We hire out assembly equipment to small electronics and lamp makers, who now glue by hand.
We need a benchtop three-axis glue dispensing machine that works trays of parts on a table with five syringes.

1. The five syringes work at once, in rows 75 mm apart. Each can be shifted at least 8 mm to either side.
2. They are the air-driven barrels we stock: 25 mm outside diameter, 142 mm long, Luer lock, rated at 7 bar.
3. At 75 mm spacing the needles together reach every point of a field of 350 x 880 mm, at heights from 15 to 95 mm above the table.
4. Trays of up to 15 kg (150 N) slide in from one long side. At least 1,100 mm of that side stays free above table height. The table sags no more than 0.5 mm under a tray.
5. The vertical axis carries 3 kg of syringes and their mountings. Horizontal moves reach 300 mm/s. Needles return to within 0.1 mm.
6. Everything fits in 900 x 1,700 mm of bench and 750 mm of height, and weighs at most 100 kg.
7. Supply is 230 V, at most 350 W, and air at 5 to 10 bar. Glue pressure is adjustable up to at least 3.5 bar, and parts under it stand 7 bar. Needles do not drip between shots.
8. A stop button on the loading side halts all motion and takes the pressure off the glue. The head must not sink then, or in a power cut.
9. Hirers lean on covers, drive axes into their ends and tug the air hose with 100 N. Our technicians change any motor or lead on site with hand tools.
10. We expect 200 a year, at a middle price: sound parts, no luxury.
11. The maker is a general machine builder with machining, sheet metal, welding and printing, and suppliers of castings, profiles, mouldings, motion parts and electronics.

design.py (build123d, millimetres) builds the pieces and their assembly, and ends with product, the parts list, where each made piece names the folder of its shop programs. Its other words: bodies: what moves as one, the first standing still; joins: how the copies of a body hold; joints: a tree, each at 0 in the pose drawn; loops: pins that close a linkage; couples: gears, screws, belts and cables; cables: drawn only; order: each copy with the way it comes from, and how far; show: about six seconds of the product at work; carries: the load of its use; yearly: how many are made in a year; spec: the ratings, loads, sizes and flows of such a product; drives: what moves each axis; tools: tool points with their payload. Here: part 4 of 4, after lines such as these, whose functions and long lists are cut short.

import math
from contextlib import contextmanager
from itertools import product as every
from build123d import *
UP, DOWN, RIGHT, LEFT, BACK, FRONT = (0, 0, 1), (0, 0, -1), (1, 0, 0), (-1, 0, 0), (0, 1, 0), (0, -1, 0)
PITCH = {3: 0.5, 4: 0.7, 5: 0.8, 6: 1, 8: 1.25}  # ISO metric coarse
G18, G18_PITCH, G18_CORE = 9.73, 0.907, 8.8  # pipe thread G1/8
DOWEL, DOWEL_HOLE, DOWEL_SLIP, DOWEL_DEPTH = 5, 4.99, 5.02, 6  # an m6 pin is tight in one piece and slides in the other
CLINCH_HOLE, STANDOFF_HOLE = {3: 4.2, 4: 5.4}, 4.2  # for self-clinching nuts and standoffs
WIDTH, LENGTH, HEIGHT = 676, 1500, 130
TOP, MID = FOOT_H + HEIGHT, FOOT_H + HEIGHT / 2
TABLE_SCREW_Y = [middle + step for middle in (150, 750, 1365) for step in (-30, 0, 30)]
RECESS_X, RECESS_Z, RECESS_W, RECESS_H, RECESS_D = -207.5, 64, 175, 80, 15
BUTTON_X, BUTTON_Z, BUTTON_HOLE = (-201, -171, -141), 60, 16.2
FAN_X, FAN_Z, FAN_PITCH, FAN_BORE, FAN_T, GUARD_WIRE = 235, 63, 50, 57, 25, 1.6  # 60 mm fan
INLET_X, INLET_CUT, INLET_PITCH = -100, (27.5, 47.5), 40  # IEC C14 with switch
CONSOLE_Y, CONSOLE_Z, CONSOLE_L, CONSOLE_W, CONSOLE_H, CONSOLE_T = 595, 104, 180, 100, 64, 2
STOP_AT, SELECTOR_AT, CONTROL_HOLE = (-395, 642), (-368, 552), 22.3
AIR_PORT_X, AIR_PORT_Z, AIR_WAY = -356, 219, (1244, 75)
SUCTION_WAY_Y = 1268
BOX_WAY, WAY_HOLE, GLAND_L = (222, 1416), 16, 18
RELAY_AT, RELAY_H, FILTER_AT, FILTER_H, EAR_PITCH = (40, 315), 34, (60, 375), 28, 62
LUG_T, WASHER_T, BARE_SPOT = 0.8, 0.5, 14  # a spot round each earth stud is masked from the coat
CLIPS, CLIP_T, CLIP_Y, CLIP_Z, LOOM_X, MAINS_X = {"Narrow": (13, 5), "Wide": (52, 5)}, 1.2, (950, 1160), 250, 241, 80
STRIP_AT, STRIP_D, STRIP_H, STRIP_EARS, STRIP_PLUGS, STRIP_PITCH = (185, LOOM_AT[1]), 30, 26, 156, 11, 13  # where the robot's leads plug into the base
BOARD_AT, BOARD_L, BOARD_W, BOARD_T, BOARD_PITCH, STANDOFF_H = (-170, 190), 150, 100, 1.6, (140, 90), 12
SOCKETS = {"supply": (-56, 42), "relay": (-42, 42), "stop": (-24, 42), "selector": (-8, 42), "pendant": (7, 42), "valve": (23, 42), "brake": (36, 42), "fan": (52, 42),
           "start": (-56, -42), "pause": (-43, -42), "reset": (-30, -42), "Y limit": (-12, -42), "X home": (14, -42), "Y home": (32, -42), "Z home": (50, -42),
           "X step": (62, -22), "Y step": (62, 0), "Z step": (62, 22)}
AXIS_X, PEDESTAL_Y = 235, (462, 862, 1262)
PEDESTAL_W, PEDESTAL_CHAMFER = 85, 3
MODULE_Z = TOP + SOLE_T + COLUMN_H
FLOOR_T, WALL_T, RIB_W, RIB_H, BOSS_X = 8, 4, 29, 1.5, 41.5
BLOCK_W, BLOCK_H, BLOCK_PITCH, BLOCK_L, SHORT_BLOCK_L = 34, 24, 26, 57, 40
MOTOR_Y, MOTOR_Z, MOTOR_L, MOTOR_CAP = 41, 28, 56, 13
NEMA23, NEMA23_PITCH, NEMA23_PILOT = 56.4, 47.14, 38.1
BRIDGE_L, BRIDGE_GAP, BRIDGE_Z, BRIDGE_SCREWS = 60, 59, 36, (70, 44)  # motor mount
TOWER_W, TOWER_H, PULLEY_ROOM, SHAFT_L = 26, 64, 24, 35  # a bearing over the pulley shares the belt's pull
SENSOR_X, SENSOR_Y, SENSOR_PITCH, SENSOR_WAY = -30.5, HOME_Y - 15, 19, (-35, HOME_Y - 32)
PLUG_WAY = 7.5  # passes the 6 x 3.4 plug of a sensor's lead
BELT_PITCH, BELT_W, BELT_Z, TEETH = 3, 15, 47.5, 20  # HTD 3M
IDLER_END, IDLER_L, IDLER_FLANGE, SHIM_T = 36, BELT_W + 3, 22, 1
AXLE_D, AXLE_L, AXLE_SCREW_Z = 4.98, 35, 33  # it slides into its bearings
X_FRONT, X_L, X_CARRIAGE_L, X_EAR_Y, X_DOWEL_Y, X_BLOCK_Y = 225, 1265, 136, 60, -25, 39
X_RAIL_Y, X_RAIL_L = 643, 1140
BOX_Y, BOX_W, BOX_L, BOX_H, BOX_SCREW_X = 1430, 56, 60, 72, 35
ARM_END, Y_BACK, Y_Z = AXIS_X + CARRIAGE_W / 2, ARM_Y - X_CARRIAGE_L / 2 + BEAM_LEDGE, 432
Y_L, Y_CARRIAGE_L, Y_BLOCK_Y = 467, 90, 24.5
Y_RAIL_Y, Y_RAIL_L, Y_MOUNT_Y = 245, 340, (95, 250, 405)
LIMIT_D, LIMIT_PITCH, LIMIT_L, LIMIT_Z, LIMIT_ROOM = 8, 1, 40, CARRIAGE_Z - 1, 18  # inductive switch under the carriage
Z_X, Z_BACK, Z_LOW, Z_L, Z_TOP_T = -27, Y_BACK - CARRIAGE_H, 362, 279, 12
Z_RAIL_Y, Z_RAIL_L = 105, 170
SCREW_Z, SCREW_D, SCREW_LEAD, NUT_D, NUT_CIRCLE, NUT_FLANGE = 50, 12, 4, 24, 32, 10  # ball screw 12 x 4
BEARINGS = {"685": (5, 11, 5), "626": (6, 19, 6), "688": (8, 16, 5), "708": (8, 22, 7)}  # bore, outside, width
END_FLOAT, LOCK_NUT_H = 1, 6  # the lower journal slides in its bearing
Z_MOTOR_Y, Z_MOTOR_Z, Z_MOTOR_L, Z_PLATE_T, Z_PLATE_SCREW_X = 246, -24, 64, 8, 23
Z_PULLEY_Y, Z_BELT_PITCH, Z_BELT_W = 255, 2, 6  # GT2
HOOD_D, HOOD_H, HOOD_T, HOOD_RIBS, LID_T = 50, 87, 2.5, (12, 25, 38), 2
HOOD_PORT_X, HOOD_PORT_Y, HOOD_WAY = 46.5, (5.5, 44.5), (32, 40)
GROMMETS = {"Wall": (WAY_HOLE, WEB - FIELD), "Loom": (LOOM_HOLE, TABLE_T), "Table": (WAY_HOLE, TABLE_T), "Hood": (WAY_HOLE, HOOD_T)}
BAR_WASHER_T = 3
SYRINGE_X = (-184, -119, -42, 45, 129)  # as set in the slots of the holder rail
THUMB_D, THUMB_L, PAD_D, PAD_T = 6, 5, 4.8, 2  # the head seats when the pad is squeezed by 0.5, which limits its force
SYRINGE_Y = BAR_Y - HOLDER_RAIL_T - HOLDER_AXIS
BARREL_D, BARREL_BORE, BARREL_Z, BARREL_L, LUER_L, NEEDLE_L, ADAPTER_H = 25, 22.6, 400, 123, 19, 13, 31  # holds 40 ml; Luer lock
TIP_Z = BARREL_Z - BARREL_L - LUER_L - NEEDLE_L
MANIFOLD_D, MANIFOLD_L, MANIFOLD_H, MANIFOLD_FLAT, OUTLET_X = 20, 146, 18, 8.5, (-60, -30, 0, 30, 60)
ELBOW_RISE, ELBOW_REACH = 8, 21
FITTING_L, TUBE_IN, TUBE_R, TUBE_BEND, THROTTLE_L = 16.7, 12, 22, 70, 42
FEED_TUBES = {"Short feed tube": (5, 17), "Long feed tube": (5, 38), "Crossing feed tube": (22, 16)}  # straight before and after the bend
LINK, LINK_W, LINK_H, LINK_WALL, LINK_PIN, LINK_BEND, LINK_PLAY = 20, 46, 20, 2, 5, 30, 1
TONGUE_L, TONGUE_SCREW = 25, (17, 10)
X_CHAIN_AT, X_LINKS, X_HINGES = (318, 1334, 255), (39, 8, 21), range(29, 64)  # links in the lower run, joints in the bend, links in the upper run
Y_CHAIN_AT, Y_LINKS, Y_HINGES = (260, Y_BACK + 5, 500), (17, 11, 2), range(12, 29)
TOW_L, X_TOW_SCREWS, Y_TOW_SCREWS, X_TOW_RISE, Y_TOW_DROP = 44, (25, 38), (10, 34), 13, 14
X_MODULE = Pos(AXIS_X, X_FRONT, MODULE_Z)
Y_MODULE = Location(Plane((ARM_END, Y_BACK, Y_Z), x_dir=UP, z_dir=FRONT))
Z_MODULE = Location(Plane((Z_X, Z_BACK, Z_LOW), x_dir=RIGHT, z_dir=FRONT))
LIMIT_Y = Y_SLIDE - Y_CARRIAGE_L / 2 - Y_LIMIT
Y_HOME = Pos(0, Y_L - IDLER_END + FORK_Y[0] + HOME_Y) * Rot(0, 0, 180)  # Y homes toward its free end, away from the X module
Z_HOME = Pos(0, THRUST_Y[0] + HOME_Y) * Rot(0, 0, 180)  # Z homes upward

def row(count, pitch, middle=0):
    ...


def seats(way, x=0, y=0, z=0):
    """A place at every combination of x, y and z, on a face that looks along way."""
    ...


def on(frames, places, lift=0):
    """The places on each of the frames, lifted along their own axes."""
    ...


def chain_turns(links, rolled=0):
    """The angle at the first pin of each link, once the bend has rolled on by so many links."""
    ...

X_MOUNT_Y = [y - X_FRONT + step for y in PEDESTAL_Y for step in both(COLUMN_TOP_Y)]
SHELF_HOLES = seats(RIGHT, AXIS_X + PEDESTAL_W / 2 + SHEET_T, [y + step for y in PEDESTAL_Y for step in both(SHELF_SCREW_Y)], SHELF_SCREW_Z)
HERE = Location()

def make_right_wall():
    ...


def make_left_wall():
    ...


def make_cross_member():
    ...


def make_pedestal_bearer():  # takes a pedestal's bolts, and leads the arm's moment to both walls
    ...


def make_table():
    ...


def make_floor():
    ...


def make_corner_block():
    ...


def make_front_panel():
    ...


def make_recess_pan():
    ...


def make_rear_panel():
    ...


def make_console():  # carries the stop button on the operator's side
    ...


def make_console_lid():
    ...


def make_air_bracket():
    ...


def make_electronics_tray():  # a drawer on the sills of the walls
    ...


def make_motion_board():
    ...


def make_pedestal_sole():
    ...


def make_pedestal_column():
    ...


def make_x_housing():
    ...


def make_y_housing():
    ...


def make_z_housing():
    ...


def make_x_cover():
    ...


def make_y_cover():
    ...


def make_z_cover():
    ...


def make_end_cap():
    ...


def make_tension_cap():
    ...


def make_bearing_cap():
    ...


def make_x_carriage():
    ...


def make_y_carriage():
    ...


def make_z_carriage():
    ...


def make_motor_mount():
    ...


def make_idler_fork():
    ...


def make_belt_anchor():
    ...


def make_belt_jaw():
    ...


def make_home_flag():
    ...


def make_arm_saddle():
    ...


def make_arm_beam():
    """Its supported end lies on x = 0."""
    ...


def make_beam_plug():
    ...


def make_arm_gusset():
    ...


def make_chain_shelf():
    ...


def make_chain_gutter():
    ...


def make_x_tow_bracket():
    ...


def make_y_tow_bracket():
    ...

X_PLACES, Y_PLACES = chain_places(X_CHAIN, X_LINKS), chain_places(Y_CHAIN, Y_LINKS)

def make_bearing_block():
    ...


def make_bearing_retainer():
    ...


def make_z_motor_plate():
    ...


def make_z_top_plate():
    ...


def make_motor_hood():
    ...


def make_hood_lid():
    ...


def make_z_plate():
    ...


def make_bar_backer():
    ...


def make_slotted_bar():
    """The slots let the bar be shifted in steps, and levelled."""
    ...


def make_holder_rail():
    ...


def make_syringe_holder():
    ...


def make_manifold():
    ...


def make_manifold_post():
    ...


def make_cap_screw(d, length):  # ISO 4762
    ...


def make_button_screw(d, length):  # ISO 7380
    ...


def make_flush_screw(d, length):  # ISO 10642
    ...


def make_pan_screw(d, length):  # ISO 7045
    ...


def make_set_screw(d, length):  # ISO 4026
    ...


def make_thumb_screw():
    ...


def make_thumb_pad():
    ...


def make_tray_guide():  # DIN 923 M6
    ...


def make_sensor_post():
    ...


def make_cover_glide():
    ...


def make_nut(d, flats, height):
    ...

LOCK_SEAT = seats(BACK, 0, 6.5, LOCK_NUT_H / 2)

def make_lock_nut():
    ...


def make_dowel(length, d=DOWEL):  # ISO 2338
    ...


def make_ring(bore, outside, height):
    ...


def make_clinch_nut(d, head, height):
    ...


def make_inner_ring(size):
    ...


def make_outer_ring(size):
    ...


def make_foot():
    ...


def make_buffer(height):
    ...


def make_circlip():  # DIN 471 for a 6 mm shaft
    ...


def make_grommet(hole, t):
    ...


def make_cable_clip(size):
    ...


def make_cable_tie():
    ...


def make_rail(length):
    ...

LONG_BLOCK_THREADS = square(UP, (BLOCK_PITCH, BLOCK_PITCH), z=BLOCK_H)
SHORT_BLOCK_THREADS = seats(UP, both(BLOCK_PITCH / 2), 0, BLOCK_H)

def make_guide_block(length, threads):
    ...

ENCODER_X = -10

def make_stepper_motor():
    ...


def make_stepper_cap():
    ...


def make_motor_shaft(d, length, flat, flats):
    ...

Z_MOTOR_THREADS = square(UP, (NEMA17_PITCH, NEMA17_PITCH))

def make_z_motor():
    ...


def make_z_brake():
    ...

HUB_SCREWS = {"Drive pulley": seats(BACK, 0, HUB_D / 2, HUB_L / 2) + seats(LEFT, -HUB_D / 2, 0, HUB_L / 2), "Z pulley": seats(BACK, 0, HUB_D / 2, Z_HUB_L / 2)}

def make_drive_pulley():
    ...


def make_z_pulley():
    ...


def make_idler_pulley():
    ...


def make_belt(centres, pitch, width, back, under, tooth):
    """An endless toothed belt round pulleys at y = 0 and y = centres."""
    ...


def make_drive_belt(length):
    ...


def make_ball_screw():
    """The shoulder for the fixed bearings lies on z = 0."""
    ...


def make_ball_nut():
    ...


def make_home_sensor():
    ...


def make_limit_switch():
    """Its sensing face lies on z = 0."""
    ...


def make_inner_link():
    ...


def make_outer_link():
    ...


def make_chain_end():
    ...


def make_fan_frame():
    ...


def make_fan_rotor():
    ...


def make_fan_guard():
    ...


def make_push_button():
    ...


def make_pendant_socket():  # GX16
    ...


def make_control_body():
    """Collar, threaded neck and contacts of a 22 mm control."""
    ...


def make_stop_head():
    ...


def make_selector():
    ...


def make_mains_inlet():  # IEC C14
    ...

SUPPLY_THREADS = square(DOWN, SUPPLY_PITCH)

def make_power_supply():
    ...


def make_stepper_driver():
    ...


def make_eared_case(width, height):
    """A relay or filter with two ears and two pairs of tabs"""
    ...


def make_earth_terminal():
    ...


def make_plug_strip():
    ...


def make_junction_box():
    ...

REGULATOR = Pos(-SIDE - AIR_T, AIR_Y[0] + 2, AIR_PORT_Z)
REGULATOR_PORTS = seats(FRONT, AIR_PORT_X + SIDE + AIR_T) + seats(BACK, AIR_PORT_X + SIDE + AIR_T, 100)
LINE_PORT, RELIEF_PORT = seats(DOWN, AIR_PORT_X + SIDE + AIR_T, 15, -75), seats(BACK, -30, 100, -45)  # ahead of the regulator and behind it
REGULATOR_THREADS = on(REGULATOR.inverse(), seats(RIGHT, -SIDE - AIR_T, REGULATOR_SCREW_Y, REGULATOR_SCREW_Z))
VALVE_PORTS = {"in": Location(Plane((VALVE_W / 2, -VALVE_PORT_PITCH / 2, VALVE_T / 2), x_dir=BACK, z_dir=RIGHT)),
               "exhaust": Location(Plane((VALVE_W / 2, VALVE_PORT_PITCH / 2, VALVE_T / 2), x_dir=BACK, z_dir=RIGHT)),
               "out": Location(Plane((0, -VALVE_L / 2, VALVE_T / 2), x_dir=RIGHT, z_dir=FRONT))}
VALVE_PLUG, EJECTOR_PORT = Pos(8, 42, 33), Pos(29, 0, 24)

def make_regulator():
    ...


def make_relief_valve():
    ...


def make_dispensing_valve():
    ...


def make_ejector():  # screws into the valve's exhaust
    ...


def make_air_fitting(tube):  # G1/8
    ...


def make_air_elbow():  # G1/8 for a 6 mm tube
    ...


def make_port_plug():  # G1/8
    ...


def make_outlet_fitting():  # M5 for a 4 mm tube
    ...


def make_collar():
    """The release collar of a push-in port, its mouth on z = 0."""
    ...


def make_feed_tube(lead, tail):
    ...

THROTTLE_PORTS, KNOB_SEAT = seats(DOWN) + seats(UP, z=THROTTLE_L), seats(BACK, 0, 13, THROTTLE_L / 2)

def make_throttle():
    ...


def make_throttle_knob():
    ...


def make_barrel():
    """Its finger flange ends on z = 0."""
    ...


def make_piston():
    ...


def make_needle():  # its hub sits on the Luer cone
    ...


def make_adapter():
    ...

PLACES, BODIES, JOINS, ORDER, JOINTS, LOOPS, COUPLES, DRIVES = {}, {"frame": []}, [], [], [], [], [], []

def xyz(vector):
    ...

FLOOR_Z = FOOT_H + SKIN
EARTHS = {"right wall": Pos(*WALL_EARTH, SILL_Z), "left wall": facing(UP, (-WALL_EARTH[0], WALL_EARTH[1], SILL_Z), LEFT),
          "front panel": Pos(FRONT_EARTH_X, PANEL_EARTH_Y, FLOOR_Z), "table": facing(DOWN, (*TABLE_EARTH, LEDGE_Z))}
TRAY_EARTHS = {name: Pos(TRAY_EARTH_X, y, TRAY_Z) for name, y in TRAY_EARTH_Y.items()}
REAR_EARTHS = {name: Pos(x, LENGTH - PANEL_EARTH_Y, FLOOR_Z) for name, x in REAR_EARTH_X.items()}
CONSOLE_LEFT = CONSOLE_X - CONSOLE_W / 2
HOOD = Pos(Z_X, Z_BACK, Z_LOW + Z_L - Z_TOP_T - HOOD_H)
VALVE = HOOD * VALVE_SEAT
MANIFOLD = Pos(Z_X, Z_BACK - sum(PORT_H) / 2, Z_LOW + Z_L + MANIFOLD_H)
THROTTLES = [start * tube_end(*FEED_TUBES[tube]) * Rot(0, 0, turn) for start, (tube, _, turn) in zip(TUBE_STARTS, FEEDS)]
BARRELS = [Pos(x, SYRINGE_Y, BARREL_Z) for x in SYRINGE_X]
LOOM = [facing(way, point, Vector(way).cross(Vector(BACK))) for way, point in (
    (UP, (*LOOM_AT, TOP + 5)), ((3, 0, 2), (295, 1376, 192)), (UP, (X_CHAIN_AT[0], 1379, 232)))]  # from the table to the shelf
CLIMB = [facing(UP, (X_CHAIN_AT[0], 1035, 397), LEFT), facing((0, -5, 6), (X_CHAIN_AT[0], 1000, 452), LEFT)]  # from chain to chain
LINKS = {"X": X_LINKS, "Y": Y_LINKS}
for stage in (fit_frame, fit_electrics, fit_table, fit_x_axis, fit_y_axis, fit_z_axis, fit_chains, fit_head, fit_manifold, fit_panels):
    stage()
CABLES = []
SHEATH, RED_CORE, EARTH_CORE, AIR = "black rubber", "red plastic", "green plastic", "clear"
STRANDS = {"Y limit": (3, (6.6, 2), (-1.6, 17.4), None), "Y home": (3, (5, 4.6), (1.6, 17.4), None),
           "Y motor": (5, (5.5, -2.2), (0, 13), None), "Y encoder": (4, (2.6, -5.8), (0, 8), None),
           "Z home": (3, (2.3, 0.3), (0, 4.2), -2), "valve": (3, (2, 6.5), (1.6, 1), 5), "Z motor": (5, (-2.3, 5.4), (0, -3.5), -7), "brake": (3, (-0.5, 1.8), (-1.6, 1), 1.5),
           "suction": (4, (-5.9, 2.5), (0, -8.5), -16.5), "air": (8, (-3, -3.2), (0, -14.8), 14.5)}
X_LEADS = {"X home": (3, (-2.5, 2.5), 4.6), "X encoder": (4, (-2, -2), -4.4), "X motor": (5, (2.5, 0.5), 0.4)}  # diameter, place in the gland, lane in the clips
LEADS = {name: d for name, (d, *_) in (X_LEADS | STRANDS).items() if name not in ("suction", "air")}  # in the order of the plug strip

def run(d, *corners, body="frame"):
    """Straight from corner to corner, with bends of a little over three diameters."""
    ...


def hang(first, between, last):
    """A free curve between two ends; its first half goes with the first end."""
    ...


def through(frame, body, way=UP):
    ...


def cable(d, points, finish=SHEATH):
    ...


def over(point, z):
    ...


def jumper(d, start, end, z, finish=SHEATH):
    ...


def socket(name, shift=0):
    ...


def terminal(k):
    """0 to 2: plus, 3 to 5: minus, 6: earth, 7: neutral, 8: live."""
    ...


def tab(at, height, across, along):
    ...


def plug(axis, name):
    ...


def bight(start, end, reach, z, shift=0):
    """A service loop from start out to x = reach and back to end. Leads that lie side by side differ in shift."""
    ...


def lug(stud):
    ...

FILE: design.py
def wire_supply():
    def from_rear(side, start, end):
        x, z, low = MAINS_X + 3 * side, 70 - 1.5 * side, FLOOR_Z + 2
        loop = bight((x, 520), (x, 860), -140, low, 3 * side)[::-1]  # lets the tray out by its whole length
        return run(2.5, *start, (x, 1380, low), *loop, (x, 490, low), (x, 435, z), over(end, z), end)

    for k, side, finish in ((8, 1, "brown plastic"), (7, -1, "blue plastic")):
        cable(2.5, from_rear(side, [(7 * side - INLET_X, LENGTH - y, MID + 10) for y in (30, 110)], tab(FILTER_AT, FILTER_H, 1, side)), finish)
        jumper(2.5, tab(FILTER_AT, FILTER_H, -1, side), terminal(k), 75, finish)
    first, onward, z = lug(REAR_EARTHS["inlet"]), lug(REAR_EARTHS["tray"]), MID + 6
    cable(2.5, run(2.5, (-INLET_X, LENGTH - 30, z), (-INLET_X, LENGTH - 42, z), (first[0], LENGTH - 42, z), over(first, z), first), EARTH_CORE)
    cable(2.5, from_rear(0, [onward, over(onward, 70), (MAINS_X, 1390, 70)], lug(TRAY_EARTHS["rear"])), EARTH_CORE)
    for name in ("left wall", "right wall", "table"):
        start, end = lug(REAR_EARTHS[name]), lug(EARTHS[name])
        cable(2.5, run(2.5, start, over(start, 50), (start[0], end[1], 50), over(end, 45 if end[2] < MID else 60), end), EARTH_CORE)
    jumper(2.5, lug(TRAY_EARTHS["supply"]), terminal(6), 62, EARTH_CORE)
    start, end = lug(EARTHS["front panel"]), lug(TRAY_EARTHS["front"])
    cable(2.5, run(2.5, start, over(start, 50), *bight((start[0], 75), (end[0], 110), -130, 50), over(end, 50), end), EARTH_CORE)
    switched = tab(RELAY_AT, RELAY_H, 1, -1)
    jumper(3, terminal(2), tab(RELAY_AT, RELAY_H, -1, -1), 80, RED_CORE)
    for k, axis in enumerate("XYZ"):
        jumper(2.5, switched, plug(axis, "plus"), 78 + 3 * k, RED_CORE)
        jumper(2.5, terminal(4 + k // 2), plug(axis, "minus"), 89 + 3 * k)
        jumper(4, socket(f"{axis} step"), plug(axis, "step"), 83 + 5 * k)
    jumper(2, terminal(0), socket("supply", -2), 72, RED_CORE)
    jumper(2, terminal(3), socket("supply", 2), 74.5)
    jumper(2, tab(RELAY_AT, RELAY_H, -1, 1), socket("relay", -4), 83, RED_CORE)
    jumper(2, tab(RELAY_AT, RELAY_H, 1, 1), socket("relay"), 86)
    jumper(2, switched, socket("relay", 4), 77, RED_CORE)


def to_board(d, name, z, *corners):
    return run(d, *corners, over(socket(name), z), socket(name))


def wire_controls():
    for x, name, shift in zip(BUTTON_X, ("start", "pause", "reset"), row(3, 4)):
        cable(3, to_board(3, name, BUTTON_Z, (x, RECESS_D + 24, BUTTON_Z), *bight((x, 75), (socket(name)[0], 110), -280, BUTTON_Z, shift)))
    cable(3, to_board(3, "fan", 60, (FAN_X - 30, 20, 60), (0, 20, 60), (0, socket("fan")[1], 60)))
    z = AIR_WAY[1]
    starts = {name: [(at[0], at[1] - 7.5 * side, z + 2), (at[0], CONSOLE_Y + 3.7 * side, z + 2)] for name, at, side in (("stop", STOP_AT, 1), ("selector", SELECTOR_AT, -1))}
    starts["pendant"] = [(CONSOLE_LEFT + 12, CONSOLE_Y, z - 2)]
    for name, d, side in (("stop", 3, 1), ("selector", 3, -1), ("pendant", 4, 0)):  # their loop lets the tray out
        x, y, level = -290 - 5 * side, 750 + 5 * side, 64 + 4 * side
        cable(d, to_board(d, name, level, *starts[name], (x, *starts[name][-1][1:]), (x, y, level), (socket(name)[0], y, level)))


def from_sensor(frame, behind):
    """Out of a home sensor and through the back of its module."""
    x, y = SENSOR_WAY
    return [(frame * Pos(point)).position for point in ((x, SENSOR_Y - 6, BRIDGE_Z + 10), (x, y, BRIDGE_Z + 10), (x, y, -behind))]


def strip_x(name):
    return row(STRIP_PLUGS, STRIP_PITCH, STRIP_AT[0])[[*LEADS].index(name)]


def wire_floor():
    """From the tray, round a loop that lets it out, and through the clips to the plug strip."""
    for (name, d), shift in zip(LEADS.items(), row(len(LEADS), 4.6)):
        start = socket(name) if name in SOCKETS else plug(*name.split())
        x, high, low = LOOM_X + shift, 101 + shift / 10, FLOOR_Z + 2.5
        cable(d, run(d, start, over(start, high), (x, 280 - shift, high), (x, 335, high), (x, 395, 60), (x, 440, 60), (x, 490, low), *bight((x, 600), (x, 780), 10, low, shift),
                     (x, CLIP_Y[-1] + 30, low), (strip_x(name), STRIP_AT[1] - 40, low), (strip_x(name), STRIP_AT[1] - STRIP_D / 2, low)))


def from_strip(name, end):
    """From its plug up through the table."""
    start = (strip_x(name), STRIP_AT[1], FLOOR_Z + STRIP_H)
    return run(LEADS[name], start, over(start, 65), over(end, 118), end)


def wire_x_axis():
    left, x, y = AXIS_X - BOX_W / 2, AXIS_X - PEDESTAL_W / 2 - 2.5, X_FRONT + MOTOR_Y + NEMA23 / 2 + 5
    for name, (d, place, lane) in X_LEADS.items():
        cable(d, from_strip(name, (BOX_WAY[0] + place[0], BOX_WAY[1] + place[1], MODULE_Z - BOX_H - GLAND_L)))
        z, at = CLIP_Z + lane, AXIS_X + ENCODER_X * ("encoder" in name)
        ends = from_sensor(X_MODULE, MODULE_Z - z) if "home" in name else [Vector(at, y, min(z, CLIP_Z - 2))]
        cable(d, run(d, *ends, (ends[-1].X, y + 15, ends[-1].Z), (x, 400, z), (x, BOX_WAY[1], z), (left, BOX_WAY[1], z)))


def from_regulator(name, d, end):
    """The glue's air leaves behind the regulator, the ejector's ahead of it."""
    port, y, z = (REGULATOR_PORTS[0], *AIR_WAY) if name == "air" else (LINE_PORT[0], SUCTION_WAY_Y, AIR_WAY[1])
    start = xyz((REGULATOR * port * Pos(0, 0, 3)).position)
    turn, low = ((AIR_PORT_X, y, AIR_PORT_Z), 45) if name == "air" else (over(start, z), 55)
    return run(d, start, turn, (AIR_PORT_X, y, z), (-300, y, z), (-240, y, low), (end[0], y, low), over(end, low), end)


def in_chain(axis, places, hinges, fixed, moving, lane):
    links = [through(places[k] * Pos(LINK / 2, *lane), f"{axis} link {k}", RIGHT) for k in hinges]
    return [through(places[0] * Pos(-TONGUE_L, *lane), fixed, RIGHT), through(places[hinges[0] - 1] * Pos(LINK / 2, *lane), fixed, RIGHT),
            *links, through(places[-1] * Pos(TONGUE_L, *lane), moving, RIGHT)]


def into_arm(name, d, tie):
    """Over the gusset and through the beam's window."""
    y, top = tie[1], {"Y limit": 462, "Y home": 466, "Y motor": 471, "Y encoder": 476}[name]
    if name in ("Y motor", "Y encoder"):
        x, z = ARM_END - MOTOR_Y - NEMA23 / 2 - 3, Y_Z + ENCODER_X * ("encoder" in name)
        inside = [(x, Y_BACK + MOTOR_L - MOTOR_Z - 4, z)]
    else:
        x, z, behind = ARM_END - MOTOR_Y - 37, top - 21, 21
        ends = from_sensor(Y_MODULE * Y_HOME, behind) if "home" in name else [place.position for place in on(Y_MODULE, seats(UP, 0, LIMIT_Y, (LIMIT_Z - LIMIT_L, -behind)))]
        inside = [(x, Y_BACK + behind, z), *ends[::-1]]
    return run(d, tie, over(tie, top), (x, y, top), (x, y, z), *inside, body="arm")


def onto_z_unit(name, d, end):
    """From the end of the Y chain to the valve, or through the hood's grommet."""
    outside = {"air": (VALVE_PORTS["in"] * Pos(0, 0, 3), 42), "suction": (VALVE_PORTS["exhaust"] * EJECTOR_PORT, 46), "valve": (VALVE_PLUG, 22.5)}  # port, turning point
    if name in outside:
        port, x = xyz((VALVE * outside[name][0]).position), Z_X + outside[name][1]
        return run(d, end, (x, *end[1:]), (x, *port[1:]), port, body="Z unit")
    way = Z_X + HOOD_WAY[0], HOOD.position.Z + HOOD_WAY[1]
    x, z = [a + b for a, b in zip(way, {"Z motor": (-3, -0.5), "Z home": (2, 3.5), "brake": (2, -3)}[name])]
    inside = {"Z motor": [(x, Z_BACK - Z_MOTOR_Z + 5, z)],
              "Z home": [(x, Z_BACK + HOOD_D - 8, z), *from_sensor(Z_MODULE * Z_HOME, 32)[::-1]],
              "brake": [(x, Z_BACK + HOOD_D - 9, z), (x - 2, Z_BACK + 26, z - 16), (x - 2, Z_BACK + 20, z - 16)]}[name]
    return run(d, end, (x, *end[1:]), (x, end[1], z), *inside, body="Z unit")


def lay_loom():
    for name, (d, place, x_lane, y_lane) in STRANDS.items():
        bundle = [through(frame * Pos(*place), "frame") for frame in LOOM]
        table, tie = bundle[0][1], through(CLIMB[0] * Pos(*place), "arm")
        points = from_strip(name, table) if name in LEADS else from_regulator(name, d, table)
        points += bundle[1:] + in_chain("X", X_PLACES, X_HINGES, "frame", "arm", x_lane) + [through(X_PLACES[-1] * Pos(TOW_L - 8, *x_lane), "arm", RIGHT)]
        if y_lane is None:
            points += into_arm(name, d, tie[1])
        else:
            points += [tie, through(CLIMB[1] * Pos(*place), "arm")] + in_chain("Y", Y_PLACES, Y_HINGES, "arm", "Z unit", (0, y_lane))
            points += onto_z_unit(name, d, points.pop()[1])
        cable(d, points, AIR if name == "air" else SHEATH)


def pipe_manifold():
    start, end = VALVE * VALVE_PORTS["out"] * Pos(ELBOW_REACH, 0, ELBOW_RISE), MANIFOLD * Pos(MANIFOLD_L / 2 + ELBOW_RISE, ELBOW_REACH)
    (x0, y0, z0), (x1, y1, z1) = start.position, end.position
    cable(6, run(6, (x0 - 15, y0, z0), (x0 + 10, y0, z0), (x0 + 35, y0 - 5, z0 + 4), (x1 - 16, y0 - 5, z0 + 18), (x1, y1 + 8, z1), (x1, y1 - 15, z1), body="Z unit"), AIR)


# The syringe that each throttle feeds, and the way to it, with slack for the whole stroke of Z
HANGING = [(0, [(-122, 761, 560), (-170, 719, 551), (-209, 691, 537), (-189, 699, 505), (-182, 732, 468)]),
           (1, [(-48, 775, 535), (-30, 765, 502), (-31, 760, 458), (-62, 772, 439), (-92, 780, 452), (-110, 767, 473), (-118, 745, 461)]),
           (2, [(-28, 738, 544), (-17, 678, 528), (-11, 651, 499), (-28, 689, 476), (-41, 733, 462)]),
           (3, [(-90, 756, 563), (-93, 737, 523), (-74, 728, 488), (-32, 737, 477), (8, 748, 474), (38, 746, 456)]),
           (4, [(-14, 737, 528), (4, 705, 498), (70, 714, 502), (108, 726, 491), (125, 744, 456)])]

for stage in (wire_supply, wire_controls, wire_floor, wire_x_axis, lay_loom, pipe_manifold):
    stage()
for throttle, (syringe, between) in zip(THROTTLES, HANGING):
    outlet, inlet = throttle * Pos(0, 0, THROTTLE_L), BARRELS[syringe] * Pos(0, 0, ADAPTER_H)
    cable(4, [through(outlet * Pos(0, 0, -TUBE_IN), "Z unit"), *hang(through(outlet, "Z unit"), between, through(inlet, "head", DOWN)),
              through(inlet * Pos(0, 0, -TUBE_IN), "head", DOWN)], AIR)


def copies(piece, shape):
    return [place * shape for place in PLACES[piece]]


if __name__ == "__main__":
    assembly = Compound(children=[
        *copies("Left wall", make_left_wall()),  # Left wall
        *copies("Console", make_console()),  # Console
        *copies("Console lid", make_console_lid()),  # Console lid
        *copies("Cross member", make_cross_member()),  # Cross member
        *copies("Right wall", make_right_wall()),  # Right wall
        *copies("Corner block", make_corner_block()),  # Corner block
        *copies("Floor", make_floor()),  # Floor
        *copies("Air bracket", make_air_bracket()),  # Air bracket
        *copies("Electronics tray", make_electronics_tray()),  # Electronics tray
        *copies("Motion board", make_motion_board()),  # Motion board
        *copies("Front panel", make_front_panel()),  # Front panel
        *copies("Recess pan", make_recess_pan()),  # Recess pan
        *copies("Rear panel", make_rear_panel()),  # Rear panel
        *copies("Table", make_table()),  # Table
        *copies("Pedestal sole", make_pedestal_sole()),  # Pedestal sole
        *copies("Pedestal column", make_pedestal_column()),  # Pedestal column
        *copies("X housing", make_x_housing()),  # X housing
        *copies("Motor mount", make_motor_mount()),  # Motor mount
        *copies("X carriage", make_x_carriage()),  # X carriage
        *copies("Home flag", make_home_flag()),  # Home flag
        *copies("Idler fork", make_idler_fork()),  # Idler fork
        *copies("Belt anchor", make_belt_anchor()),  # Belt anchor
        *copies("Belt jaw", make_belt_jaw()),  # Belt jaw
        *copies("End cap", make_end_cap()),  # End cap
        *copies("Tension cap", make_tension_cap()),  # Tension cap
        *copies("X cover", make_x_cover()),  # X cover
        *copies("Arm beam", make_arm_beam()),  # Arm beam
        *copies("Arm gusset", make_arm_gusset()),  # Arm gusset
        *copies("Arm saddle", make_arm_saddle()),  # Arm saddle
        *copies("Beam plug", make_beam_plug()),  # Beam plug
        *copies("Y housing", make_y_housing()),  # Y housing
        *copies("Y carriage", make_y_carriage()),  # Y carriage
        *copies("Y cover", make_y_cover()),  # Y cover
        *copies("Z housing", make_z_housing()),  # Z housing
        *copies("Bearing block", make_bearing_block()),  # Bearing block
        *copies("Z motor plate", make_z_motor_plate()),  # Z motor plate
        *copies("Z carriage", make_z_carriage()),  # Z carriage
        *copies("Bearing retainer", make_bearing_retainer()),  # Bearing retainer
        *copies("Bearing cap", make_bearing_cap()),  # Bearing cap
        *copies("Motor hood", make_motor_hood()),  # Motor hood
        *copies("Hood lid", make_hood_lid()),  # Hood lid
        *copies("Z top plate", make_z_top_plate()),  # Z top plate
        *copies("Z cover", make_z_cover()),  # Z cover
        *copies("Chain shelf", make_chain_shelf()),  # Chain shelf
        *copies("Chain gutter", make_chain_gutter()),  # Chain gutter
        *copies("X tow bracket", make_x_tow_bracket()),  # X tow bracket
        *copies("Y tow bracket", make_y_tow_bracket()),  # Y tow bracket
        *copies("Z plate", make_z_plate()),  # Z plate
        *copies("Bar backer", make_bar_backer()),  # Bar backer
        *copies("Slotted bar", make_slotted_bar()),  # Slotted bar
        *copies("Holder rail", make_holder_rail()),  # Holder rail
        *copies("Syringe holder", make_syringe_holder()),  # Syringe holder
        *copies("Manifold post", make_manifold_post()),  # Manifold post
        *copies("Manifold", make_manifold()),  # Manifold
        *copies("Pedestal bearer", make_pedestal_bearer()),  # Pedestal bearer
        *copies("Earth terminal", make_earth_terminal()),  # Earth terminal
        *copies("Toothed washer", make_ring(4.3, 8, WASHER_T)),  # Toothed washer
        *copies("Nut M4", make_nut(4, 7, 3.2)),  # Nut M4
        *copies("Wall grommet", make_grommet(*GROMMETS["Wall"])),  # Wall grommet
        *copies("Clinch nut M4", make_clinch_nut(4, 7.9, 2)),  # Clinch nut M4
        *copies("Stop switch", make_control_body()),  # Stop switch
        *copies("Stop head", make_stop_head()),  # Stop head
        *copies("Selector", make_selector()),  # Selector
        *copies("Control nut", make_nut(22, 27, 6)),  # Control nut
        *copies("Pendant socket", make_pendant_socket()),  # Pendant socket
        *copies("Panel nut", make_nut(16, 19, 3)),  # Panel nut
        *copies("Tray guide", make_tray_guide()),  # Tray guide
        *copies("Plug strip", make_plug_strip()),  # Plug strip
        *copies("Narrow clip", make_cable_clip("Narrow")),  # Narrow clip
        *copies("Wide clip", make_cable_clip("Wide")),  # Wide clip
        *copies("Dispensing valve", make_dispensing_valve()),  # Dispensing valve
        *copies("Air fitting", make_air_fitting(8)),  # Air fitting
        *copies("Line fitting", make_air_fitting(4)),  # Line fitting
        *copies("Relief valve", make_relief_valve()),  # Relief valve
        *copies("Ejector", make_ejector()),  # Ejector
        *copies("Nut M3", make_nut(3, 5.5, 2.4)),  # Nut M3
        *copies("Foot", make_foot()),  # Foot
        *copies("Regulator", make_regulator()),  # Regulator
        *copies("Board standoff", make_ring(3, STANDOFF_HOLE, STANDOFF_H)),  # Board standoff
        *copies("Power supply", make_power_supply()),  # Power supply
        *copies("Stepper driver", make_stepper_driver()),  # Stepper driver
        *copies("Power relay", make_eared_case(30, RELAY_H)),  # Power relay
        *copies("Mains filter", make_eared_case(44, FILTER_H)),  # Mains filter
        *copies("Push button", make_push_button()),  # Push button
        *copies("Fan frame", make_fan_frame()),  # Fan frame
        *copies("Fan rotor", make_fan_rotor()),  # Fan rotor
        *copies("Fan guard", make_fan_guard()),  # Fan guard
        *copies("Mains inlet", make_mains_inlet()),  # Mains inlet
        *copies("Loom grommet", make_grommet(*GROMMETS["Loom"])),  # Loom grommet
        *copies("Table grommet", make_grommet(*GROMMETS["Table"])),  # Table grommet
        *copies("Dowel", make_dowel(2 * DOWEL_DEPTH)),  # Dowel
        *copies("Cable bush", make_ring(3.2, PLUG_WAY + 0.2, FLOOR_T)),  # Cable bush
        *copies("Stepper motor", make_stepper_motor()),  # Stepper motor
        *copies("Stepper shaft", make_motor_shaft(8, SHAFT_L, (3, 20), 2)),  # Stepper shaft
        *copies("Stepper cap", make_stepper_cap()),  # Stepper cap
        *copies("Drive pulley", make_drive_pulley()),  # Drive pulley
        *copies("Pulley shim", make_ring(8, 10, SHIM_T)),  # Pulley shim
        *copies("Pulley bearing outer", make_outer_ring("688")),  # Pulley bearing outer
        *copies("Pulley bearing inner", make_inner_ring("688")),  # Pulley bearing inner
        *copies("Home sensor", make_home_sensor()),  # Home sensor
        *copies("Deep buffer", make_buffer(15)),  # Deep buffer
        *copies("Long buffer", make_buffer(7)),  # Long buffer
        *copies("Junction box", make_junction_box()),  # Junction box
        *copies("X rail", make_rail(X_RAIL_L)),  # X rail
        *copies("Long guide block", make_guide_block(BLOCK_L, LONG_BLOCK_THREADS)),  # Long guide block
        *copies("Idler bearing outer", make_outer_ring("685")),  # Idler bearing outer
        *copies("Idler bearing inner", make_inner_ring("685")),  # Idler bearing inner
        *copies("Idler shim", make_ring(5, 6.8, SHIM_T)),  # Idler shim
        *copies("Idler pulley", make_idler_pulley()),  # Idler pulley
        *copies("Idler spacer", make_ring(5.1, 6.8, IDLER_L - 2 * BEARINGS["685"][2])),  # Idler spacer
        *copies("Idler axle", make_dowel(AXLE_L, AXLE_D)),  # Idler axle
        *copies("Cover glide", make_cover_glide()),  # Cover glide
        *copies("Sensor post", make_sensor_post()),  # Sensor post
        *copies("Limit switch", make_limit_switch()),  # Limit switch
        *copies("Switch nut", make_nut(LIMIT_D, 13, 4)),  # Switch nut
        *copies("X belt", make_drive_belt(X_L)),  # X belt
        *copies("Medium buffer", make_buffer(4)),  # Medium buffer
        *copies("Buffer", make_buffer(3)),  # Buffer
        *copies("Y rail", make_rail(Y_RAIL_L)),  # Y rail
        *copies("Short guide block", make_guide_block(SHORT_BLOCK_L, SHORT_BLOCK_THREADS)),  # Short guide block
        *copies("Y belt", make_drive_belt(Y_L)),  # Y belt
        *copies("Z motor", make_z_motor()),  # Z motor
        *copies("Z motor shaft", make_motor_shaft(5, 24, (9, 24), 1)),  # Z motor shaft
        *copies("Z brake", make_z_brake()),  # Z brake
        *copies("Z pulley", make_z_pulley()),  # Z pulley
        *copies("Z rail", make_rail(Z_RAIL_L)),  # Z rail
        *copies("Ball screw", make_ball_screw()),  # Ball screw
        *copies("Ball nut", make_ball_nut()),  # Ball nut
        *copies("Thrust bearing outer", make_outer_ring("708")),  # Thrust bearing outer
        *copies("Thrust bearing inner", make_inner_ring("708")),  # Thrust bearing inner
        *copies("Bearing spacer", make_ring(8, 11, SHIM_T)),  # Bearing spacer
        *copies("Lock nut", make_lock_nut()),  # Lock nut
        *copies("Foot bearing outer", make_outer_ring("626")),  # Foot bearing outer
        *copies("Foot bearing inner", make_inner_ring("626")),  # Foot bearing inner
        *copies("Circlip", make_circlip()),  # Circlip
        *copies("Z belt", make_belt(SCREW_Z - Z_MOTOR_Z, Z_BELT_PITCH, Z_BELT_W, 0.38, 0.25, 0.75)),  # Z belt
        *copies("Hood grommet", make_grommet(*GROMMETS["Hood"])),  # Hood grommet
        *copies("Clinch nut M3", make_clinch_nut(3, 6.3, 1.5)),  # Clinch nut M3
        *copies("Inner link", make_inner_link()),  # Inner link
        *copies("Outer link", make_outer_link()),  # Outer link
        *copies("Chain end", make_chain_end()),  # Chain end
        *copies("Cable tie", make_cable_tie()),  # Cable tie
        *copies("Bar washer", make_ring(6.4, 17, BAR_WASHER_T)),  # Bar washer
        *copies("Barrel", make_barrel()),  # Barrel
        *copies("Piston", make_piston()),  # Piston
        *copies("Needle", make_needle()),  # Needle
        *copies("Adapter", make_adapter()),  # Adapter
        *copies("Port plug", make_port_plug()),  # Port plug
        *copies("Air elbow", make_air_elbow()),  # Air elbow
        *copies("Outlet fitting", make_outlet_fitting()),  # Outlet fitting
        *copies("Fitting collar", make_collar()),  # Fitting collar
        *copies("Short feed tube", make_feed_tube(*FEED_TUBES["Short feed tube"])),  # Short feed tube
        *copies("Throttle", make_throttle()),  # Throttle
        *copies("Throttle knob", make_throttle_knob()),  # Throttle knob
        *copies("Throttle collar", make_collar()),  # Throttle collar
        *copies("Long feed tube", make_feed_tube(*FEED_TUBES["Long feed tube"])),  # Long feed tube
        *copies("Crossing feed tube", make_feed_tube(*FEED_TUBES["Crossing feed tube"])),  # Crossing feed tube
        *copies("Button screw M3x6", make_button_screw(3, 6)),  # Button screw M3x6
        *copies("Button screw M3x8", make_button_screw(3, 8)),  # Button screw M3x8
        *copies("Button screw M4x6", make_button_screw(4, 6)),  # Button screw M4x6
        *copies("Button screw M4x8", make_button_screw(4, 8)),  # Button screw M4x8
        *copies("Button screw M4x10", make_button_screw(4, 10)),  # Button screw M4x10
        *copies("Button screw M4x12", make_button_screw(4, 12)),  # Button screw M4x12
        *copies("Button screw M4x16", make_button_screw(4, 16)),  # Button screw M4x16
        *copies("Button screw M5x10", make_button_screw(5, 10)),  # Button screw M5x10
        *copies("Button screw M6x20", make_button_screw(6, 20)),  # Button screw M6x20
        *copies("Cap screw M3x10", make_cap_screw(3, 10)),  # Cap screw M3x10
        *copies("Cap screw M3x12", make_cap_screw(3, 12)),  # Cap screw M3x12
        *copies("Cap screw M3x16", make_cap_screw(3, 16)),  # Cap screw M3x16
        *copies("Cap screw M3x25", make_cap_screw(3, 25)),  # Cap screw M3x25
        *copies("Cap screw M4x8", make_cap_screw(4, 8)),  # Cap screw M4x8
        *copies("Cap screw M4x10", make_cap_screw(4, 10)),  # Cap screw M4x10
        *copies("Cap screw M4x14", make_cap_screw(4, 14)),  # Cap screw M4x14
        *copies("Cap screw M4x16", make_cap_screw(4, 16)),  # Cap screw M4x16
        *copies("Cap screw M4x20", make_cap_screw(4, 20)),  # Cap screw M4x20
        *copies("Cap screw M4x25", make_cap_screw(4, 25)),  # Cap screw M4x25
        *copies("Cap screw M4x35", make_cap_screw(4, 35)),  # Cap screw M4x35
        *copies("Cap screw M4x50", make_cap_screw(4, 50)),  # Cap screw M4x50
        *copies("Cap screw M5x12", make_cap_screw(5, 12)),  # Cap screw M5x12
        *copies("Cap screw M5x16", make_cap_screw(5, 16)),  # Cap screw M5x16
        *copies("Cap screw M5x20", make_cap_screw(5, 20)),  # Cap screw M5x20
        *copies("Cap screw M5x25", make_cap_screw(5, 25)),  # Cap screw M5x25
        *copies("Cap screw M5x30", make_cap_screw(5, 30)),  # Cap screw M5x30
        *copies("Cap screw M5x40", make_cap_screw(5, 40)),  # Cap screw M5x40
        *copies("Cap screw M8x25", make_cap_screw(8, 25)),  # Cap screw M8x25
        *copies("Cap screw M8x40", make_cap_screw(8, 40)),  # Cap screw M8x40
        *copies("Flush screw M4x16", make_flush_screw(4, 16)),  # Flush screw M4x16
        *copies("Flush screw M5x16", make_flush_screw(5, 16)),  # Flush screw M5x16
        *copies("Pan screw M4x35", make_pan_screw(4, 35)),  # Pan screw M4x35
        *copies("Set screw M3x3", make_set_screw(3, 3)),  # Set screw M3x3
        *copies("Set screw M3x4", make_set_screw(3, 4)),  # Set screw M3x4
        *copies("Set screw M4x4", make_set_screw(4, 4)),  # Set screw M4x4
        *copies("Thumb screw M6x5", make_thumb_screw()),  # Thumb screw M6x5
        *copies("Thumb pad", make_thumb_pad()),  # Thumb pad
    ])


def made(material, finish, *names):
    return {name: {"folder": name.lower().replace(" ", "_"), "material": material, "finish": finish} for name in names}


def bought(name, material, finish, grams=None, **more):
    return {"bought": name, "material": material, "finish": finish, **({"grams": grams} if grams else {}), **more}


def threads(places, d, length, male=False, pitch=None):
    return [{"male": male, "d": d, "pitch": pitch or PITCH[d], "from": xyz(place.position), "to": xyz((place * Pos(0, 0, -length)).position)} for place in places]


def stud(d, length, pitch=None):
    return threads([HERE], d, length, True, pitch)


def move(seconds, x, y, z):
    values = {"X": -2 * LINK * x, "Y": -2 * LINK * y, "Z": z}
    for axis, hinges, rolled in (("X", X_HINGES, x), ("Y", Y_HINGES, y)):
        drawn, now = chain_turns(LINKS[axis]), chain_turns(LINKS[axis], rolled)
        values |= {f"{axis} link {k}": now[k] - drawn[k] for k in hinges[:-1] if k != LINKS[axis][0] + rolled + 3}
    return {"move": values, "seconds": seconds, "steady": True}


SHOW = [move(0.2, 0, 1, 0), move(0.2, 0, 2, 0), move(1.1, 0, 2, -85), *[move(0.15, k, 2, -85) for k in range(1, 12)], move(0.3, 11, 1, -85),
        *[move(0.15, k, 1, -85) for k in range(10, -1, -1)], move(1.1, 0, 1, 0), move(0.3, 0, 0, 0)]
for count, scene in enumerate(SHOW, 1):
    scene["move"]["fan"] = 200 * count

PLATE, EXTRUDED, SHEET, STEEL = "aluminium 6061-T6", "aluminium 6063-T6", "aluminium 5052-H32", "steel DC01"
SILVER, GREY, BLUE, BLACK, WHITE = "#dcdce6 anodised", "#aeaeba anodised", "#19a5ec anodised", "#1c1c20 paint", "#f2f2fa paint"
STANDARDS = {"Cap": "ISO4762", "Button": "ISO7380", "Flush": "ISO10642", "Pan": "ISO7045", "Set": "ISO4026"}
STEPPER, Z_STEPPER = "stepper motor NEMA 23 x 56 with encoder, shaft 8 x 35, 24 V 2.8 A, 1.2 N m", "stepper motor NEMA 17 x 40, 24 V 1.7 A, 0.42 N m, with power-off brake 0.3 N m, 24 V 4 W"
BALL_SCREW, THRUST_BEARING = "ball screw 12 x 4 with flanged nut, ends machined", "angular contact bearing 708, 8 x 22 x 7, one of a pair ground for light preload"
FAN_UNIT, STOP_UNIT, CHAIN = "fan 60 x 25, 24 V 2 W", "emergency stop switch 22 mm, latching, two NC contacts, 24 V 3 A", "closed energy chain 46 x 20, pitch 20, with snap-open lids"
OUTLET_UNIT, THROTTLE_UNIT = "push-in fitting M5 with gasket, for 4 mm tube", "inline throttle valve for 4 mm tube"
THUMB_UNIT = "knurled thumb screw M6x5 with rubber pad"
PIPE_STUD = stud(G18, 6, G18_PITCH)

product = {
    "name": "Benchtop gantry glue dispensing machine",
    "yearly": 200,
    "pieces": {
        **made(EXTRUDED, GREY, "Left wall", "Right wall"),
        **made(EXTRUDED, SILVER, "X housing", "Y housing", "Z housing", "X cover", "Y cover", "Z cover", "Arm beam", "Motor hood"),
        **made(PLATE, "#d0d0dc anodised", "Table"),
        **made(PLATE, SILVER, "Pedestal sole", "Pedestal column", "End cap", "Tension cap", "Bearing cap", "X carriage", "Y carriage", "Z carriage",
               "Arm saddle", "Arm gusset", "Z top plate", "Z plate", "Slotted bar", "Manifold post"),
        **made(PLATE, "aluminium", "Cross member", "Corner block", "Motor mount", "Idler fork", "Belt anchor", "Belt jaw",
               "Bearing block", "Bearing retainer", "Z motor plate"),
        **made(EXTRUDED, "aluminium", "Pedestal bearer"),
        **made(PLATE, BLUE, "Holder rail", "Syringe holder"),
        **made(PLATE, "#9cc0e0 anodised", "Manifold"),
        **made(PLATE, "black anodised", "Bar backer"),
        **made(SHEET, "aluminium", "Floor", "Electronics tray"),
        **made(SHEET, SILVER, "Chain gutter", "X tow bracket", "Y tow bracket", "Hood lid", "Beam plug"),
        **made(STEEL, WHITE, "Front panel", "Recess pan", "Rear panel", "Console", "Console lid"),
        **made(STEEL, BLACK, "Chain shelf"),
        **made("mild steel S235", BLACK, "Air bracket"),
        **made("stainless steel 304", "stainless steel", "Home flag"),
        **made("FR4", "green plastic", "Motion board"),
        **{name: {"bought": f"{STANDARDS[name.split()[0]]} {name.split()[-1]}", "finish": "zinc steel"} for name in PLACES if " screw M" in name and name.split()[0] in STANDARDS},
        **{f"Nut M{d}": {"bought": f"ISO4032 M{d}"} for d in (3, 4)},
        "Lock nut": bought("bearing lock nut M8x1, tapped for a locking screw", "steel C45", "blackened steel",
                           threads=threads([Pos(0, 0, LOCK_NUT_H)], 8, LOCK_NUT_H, pitch=1) + threads(LOCK_SEAT, 3, 2.5)),
        "Dowel": {"bought": "ISO2338 5x12"},
        "Idler axle": bought("ground pin 5 f7 x 35", "bearing steel 100Cr6", "steel"),

        "Idler pulley": bought("toothed idler pulley HTD 3M, 20 teeth, for two 685 bearings", PLATE, "aluminium"),
        "Idler spacer": bought("spacer sleeve 5.1 x 6.8 x 8", "stainless steel 304", "steel"),
        **{f"Clinch nut M{d}": {"bought": f"CLINCH M{d}"} for d in (3, 4)},
        "Board standoff": {"bought": "STANDOFF M3x12"},
        "Tray guide": bought("flat-head shoulder screw DIN 923 M6x4", "mild steel S235", "zinc steel", threads=stud(6, 9)),
        "Sensor post": bought("hexagon spacer M3 x 28, male and female", "brass C360", "chrome", threads=threads([HERE], 3, 7) + threads([Pos(0, 0, FLOOR_T - BRIDGE_Z)], 3, 6, True)),
        "Cover glide": bought("acetal screw M3x5 with a low head", "acetal (POM)", "white plastic", threads=stud(3, 5)),
        "Bar washer": bought("thick washer DIN 7349, 6.4 x 17 x 3", "mild steel S235", "zinc steel"),
        **{f"{name} clip": bought(f"screw-down cable clip {width} x {height}", "PA6", "black plastic") for name, (width, height) in CLIPS.items()},
        "Thumb screw M6x5": bought(THUMB_UNIT, "stainless steel 303", "stainless steel", threads=stud(THUMB_D, THUMB_L)),
        "Thumb pad": bought(THUMB_UNIT, "rubber NBR", "black rubber"),
        "Idler shim": bought("shim ring 5 x 6.8 x 1", "stainless steel 304", "steel"),
        "Bearing spacer": bought("shim ring 8 x 11 x 1", "stainless steel 304", "steel"),
        "Pulley shim": bought("shim ring 8 x 10 x 1", "stainless steel 304", "steel"),
        **{f"Pulley bearing {ring}": {"bought": "BEARING 688"} for ring in ("inner", "outer")},
        **{f"Idler bearing {ring}": {"bought": "BEARING 685"} for ring in ("inner", "outer")},
        **{f"Foot bearing {ring}": {"bought": "BEARING 626"} for ring in ("inner", "outer")},
        **{f"Thrust bearing {ring}": bought(THRUST_BEARING, "bearing steel 100Cr6", "steel") for ring in ("inner", "outer")},
        "Foot": bought("rubber foot 30 x 15 with stud M6", "rubber", "black rubber", 18, threads=threads([Pos(0, 0, 10)], 6, 10, True)),
        "Buffer": bought("polyurethane buffer 10 x 3 with stud M3", "TPU", "black rubber", threads=stud(3, 4)),
        "Medium buffer": bought("polyurethane buffer 10 x 4 with stud M3", "TPU", "black rubber", threads=stud(3, 4)),
        "Long buffer": bought("polyurethane buffer 10 x 7 with stud M3", "TPU", "black rubber", threads=stud(3, 4)),
        "Deep buffer": bought("polyurethane buffer 10 x 15 with stud M3", "TPU", "black rubber", threads=stud(3, 4)),
        "Circlip": bought("circlip DIN 471, 6 x 0.7", "spring steel", "blackened steel", flexible=True),
        **{f"{name} grommet": bought(f"grommet for a {hole} mm hole in {t} mm", "rubber", "black rubber") for name, (hole, t) in GROMMETS.items()},
        "Cable bush": bought("slit rubber cable bush 3 x 7.7 x 8", "rubber", "black rubber"),
        "Toothed washer": bought("toothed lock washer DIN 6798, M4", "spring steel", "zinc steel"),
        "Cable tie": bought("cable tie 3 x 100", "PA6", "white plastic", flexible=True),
        **{f"{axis} rail": bought(f"linear guide rail 15, low, {length} long", "bearing steel 100Cr6", "steel", round(1.25 * length))
           for axis, length in (("X", X_RAIL_L), ("Y", Y_RAIL_L), ("Z", Z_RAIL_L))},
        "Long guide block": bought("linear guide ball block 15, low, with wipers", "bearing steel 100Cr6", "steel", 150, threads=threads(LONG_BLOCK_THREADS, 4, 6)),
        "Short guide block": bought("linear guide ball block 15, low and short, with wipers", "bearing steel 100Cr6", "steel", 90, threads=threads(SHORT_BLOCK_THREADS, 4, 6)),
        "Stepper motor": bought(STEPPER, "mild steel S235", BLACK, 630),
        "Stepper cap": bought(STEPPER, "aluminium A380", "aluminium", 50),
        "Stepper shaft": bought(STEPPER, "steel C45", "steel"),
        "Z motor": bought(Z_STEPPER, "mild steel S235", BLACK, 270, threads=threads(Z_MOTOR_THREADS, 3, 5)),
        "Z motor shaft": bought(Z_STEPPER, "steel C45", "steel"),
        "Z brake": bought(Z_STEPPER, "mild steel S235", "zinc steel", 150),
        "Drive pulley": bought("timing pulley HTD 3M, 20 teeth, bore 8", PLATE, "aluminium", threads=threads(HUB_SCREWS["Drive pulley"], 4, 4)),
        "Z pulley": bought("timing pulley GT2, 20 teeth, bore 5", PLATE, "aluminium", threads=threads(HUB_SCREWS["Z pulley"], 3, 5.5)),
        **{f"{axis} belt": bought(f"timing belt HTD 3M x 15, cut to {2 * (length - MOTOR_Y - IDLER_END) + TEETH * BELT_PITCH}", "rubber", "black rubber", flexible=True)
           for axis, length in (("X", X_L), ("Y", Y_L))},
        "Z belt": bought("timing belt GT2 x 6, endless 188", "rubber", "black rubber", flexible=True),
        "Ball screw": bought(BALL_SCREW, "bearing steel 100Cr6", "steel", threads=threads([Pos(0, 0, 21.5)], 8, 7.5, True, 1)),
        "Ball nut": bought(BALL_SCREW, "bearing steel 100Cr6", "steel"),
        "Home sensor": bought("slotted optical sensor 24 V, NPN, with socket", "PC", "black plastic", 4),
        "Limit switch": bought("inductive sensor M8x1 x 40, 2 mm on all metals, 24 V, NPN, normally closed", "brass C360", "chrome", 12, threads=stud(LIMIT_D, LIMIT_L - 1, LIMIT_PITCH)),
        "Switch nut": bought("thin nut M8x1", "brass C360", "chrome", threads=threads([Pos(0, 0, 4)], LIMIT_D, 4, pitch=LIMIT_PITCH)),
        **{name: bought(CHAIN, "PA6", "#1a1a20 plastic") for name in ("Inner link", "Outer link", "Chain end")},
        "Fan frame": bought(FAN_UNIT, "PBT-GF30", "black plastic", 45),
        "Fan rotor": bought(FAN_UNIT, "PBT-GF30", "black plastic", 20),
        "Fan guard": bought("wire finger guard 60", "mild steel S235", "chrome"),
        "Push button": bought("flat push button 16 mm, 24 V 1 A", "PA6", "black plastic", 9, threads=stud(16, 14, 1)),
        "Pendant socket": bought("panel socket GX16, 4 pins, 24 V", "zinc", "chrome", 14, threads=stud(16, 12, 1)),
        "Panel nut": bought("panel nut M16x1", "brass C360", "chrome", threads=threads([Pos(0, 0, 3)], 16, 3, pitch=1)),
        "Stop switch": bought(STOP_UNIT, "PA6", "black plastic", 35, threads=stud(22, 14, 1)),
        "Stop head": bought(STOP_UNIT, "PA6", "#b8182a plastic", 15),
        "Selector": bought("selector switch 22 mm, 24 V 3 A", "PA6", "black plastic", 40, threads=stud(22, 14, 1)),
        "Control nut": bought("panel nut M22x1", "PA6", "black plastic", threads=threads([Pos(0, 0, 6)], 22, 6, pitch=1)),
        "Mains inlet": bought("mains inlet IEC C14 with two-pole switch and slow fuse, 250 V 6.3 A", "PA6", "black plastic", 30),
        "Mains filter": bought("mains filter 250 V 10 A", "mild steel S235", "zinc steel", 110),
        "Power supply": bought("enclosed power supply 115 or 230 V to 24 V 350 W", SHEET, "aluminium", 760, threads=threads(SUPPLY_THREADS, 4, 4)),
        "Power relay": bought("power relay, coil 24 V 1 W, contact 16 A with tungsten pre-contact for 800 A inrush", "PA6", "black plastic", 60),
        "Stepper driver": bought("stepper driver 24 V 4.2 A, open or closed loop, with alarm output", "ABS", "black plastic", 230),
        "Earth terminal": bought("earth ring terminal M4", "copper", "zinc steel"),
        "Junction box": bought("flanged junction box with terminals, 24 V 6 A", "ABS", "black plastic", 110),
        "Plug strip": bought("terminal strip with 11 coded plugs, 24 V 6 A", "PA6", "green plastic", 90),
        "Regulator": bought("air filter and precision regulator G1/8, 10 bar in, 0.1 to 4 bar out, with gauge, branch port and shut-off", "aluminium A380", BLACK, 720,
                            threads=threads(REGULATOR_PORTS + LINE_PORT + RELIEF_PORT, G18, 8, pitch=G18_PITCH) + threads(REGULATOR_THREADS, 5, 9)),
        "Relief valve": bought("safety relief valve G1/8, set to 5 bar", "brass C360", "brass", threads=PIPE_STUD),
        "Dispensing valve": bought("direct-acting solenoid valve 3/2 G1/8, vacuum to 7 bar, 24 V 3 W", "aluminium A380", "aluminium", 130, threads=threads(VALVE_PORTS.values(), G18, 8, pitch=G18_PITCH)),
        "Ejector": bought("vacuum ejector G1/8 with needle and silencer, for 4 mm tube", "PBT-GF30", "dark grey plastic", 45, threads=PIPE_STUD),
        "Air fitting": bought("push-in fitting G1/8 for 8 mm tube, sealed", "brass C360", "chrome", threads=PIPE_STUD),
        "Line fitting": bought("push-in fitting G1/8 for 4 mm tube, sealed", "brass C360", "chrome", threads=PIPE_STUD),
        "Air elbow": bought("push-in elbow G1/8 for 6 mm tube, sealed", "PBT-GF30", "#1f4a40 plastic", 12, threads=PIPE_STUD),
        "Port plug": bought("port plug G1/8, sealed", "brass C360", "chrome", threads=PIPE_STUD),
        "Outlet fitting": bought(OUTLET_UNIT, "brass C360", "chrome", threads=stud(5, 4)),
        "Fitting collar": bought(OUTLET_UNIT, "acetal (POM)", "#3556b8 plastic"),
        **{name: bought(f"polyurethane tube 4 x 2.5, {name.split()[0].lower()}", "TPU", "clear", tube=4) for name in FEED_TUBES},
        "Throttle": bought(THROTTLE_UNIT, "PBT-GF30", "black plastic", threads=threads(KNOB_SEAT, 4, 6)),
        "Throttle knob": bought(THROTTLE_UNIT, "brass C360", "chrome", threads=stud(4, 5)),
        "Throttle collar": bought(THROTTLE_UNIT, "acetal (POM)", "#3556b8 plastic"),
        "Barrel": bought("dispensing barrel, bore 22.6, 142 long, Luer lock, 7 bar", "PP", "clear"),
        "Piston": bought("wiper piston 22.6", "HDPE", "white plastic"),
        "Needle": bought("dispensing needle 18 G, Luer lock", "stainless steel 304", "stainless steel"),
        "Adapter": bought("barrel adapter 22.6 with O-ring, for 4 mm tube", "acetal (POM)", "#0b8a68 plastic"),
    },
    "bodies": BODIES,
    "joins": JOINS,
    "joints": JOINTS,
    "loops": LOOPS,
    "couples": COUPLES,
    "drives": DRIVES,
    "tools": [{"on": "Needle-3", "at": [SYRINGE_X[2], SYRINGE_Y, TIP_Z], "payload_kg": 3}],
    # Mains, 230 V 1.8 A: inlet with switch and fuse in the live core, filter, power supply; earth to studs on both panels, both walls, table and tray, and to the supply.
    # 24 V, 14.6 A, from the power supply: motion board, fan and sensors (fused 1 A), and the contact of the power relay.
    # 24 V switched, 7.3 A, from the power relay: the three drivers.
    # 24 V behind the first contact of the stop button, 0.34 A: relay coil, Z brake and dispensing valve.
    # 5 V, 0.27 A at most, from the 0.5 A step-down converter on the board: microcontroller 0.03, nine optocouplers 0.14, teach pendant 0.1.
    # X motor, 2.8 A, and its encoder: driver 1, 5 and 4 mm cables through the junction box. X home sensor: board input, 3 mm cable beside them.
    # Y motor, 2.8 A, and its encoder: driver 2, 5 and 4 mm cables through the X chain. Y home sensor and limit switch: board inputs, a 3 mm cable each.
    # Z motor, 1.7 A: driver 3, 5 mm cable through both chains. Z brake, 0.17 A, and dispensing valve, 0.13 A: board outputs; Z home sensor: board input; a 3 mm cable each.
    # Fan, 0.08 A: 24 V at the board. Buttons and selector: board inputs. A 3 mm cable each. The drivers' alarms come back in their step cables.
    # The stop button's first contact drops the relay, lets the brake fall in and vents the syringes; its second cuts the step signals. The board reads both, and sees a welded relay.
    # The axes home in the order Z, Y, X: up, then away from the X module, then along it.
    # Air, 5 to 10 bar: regulator, relief valve, 8 mm tube, valve on the Z unit, manifold. The ejector has its own 4 mm tube from ahead of the regulator.
    "cables": CABLES,
    "order": ORDER,
    "show": SHOW,
    "carries": [{"on": ["Table-1"], "newtons": 150}],
    "spec": {
        "grams": 78000,
        "size": [790, 1511, 673],
        "volts": 230,
        "watts": 350,
        "loads": [{"on": "Holder rail-1", "newtons": 30, "way": list(DOWN)}, {"in": "Manifold-1", "bar": 7}],
    },
}
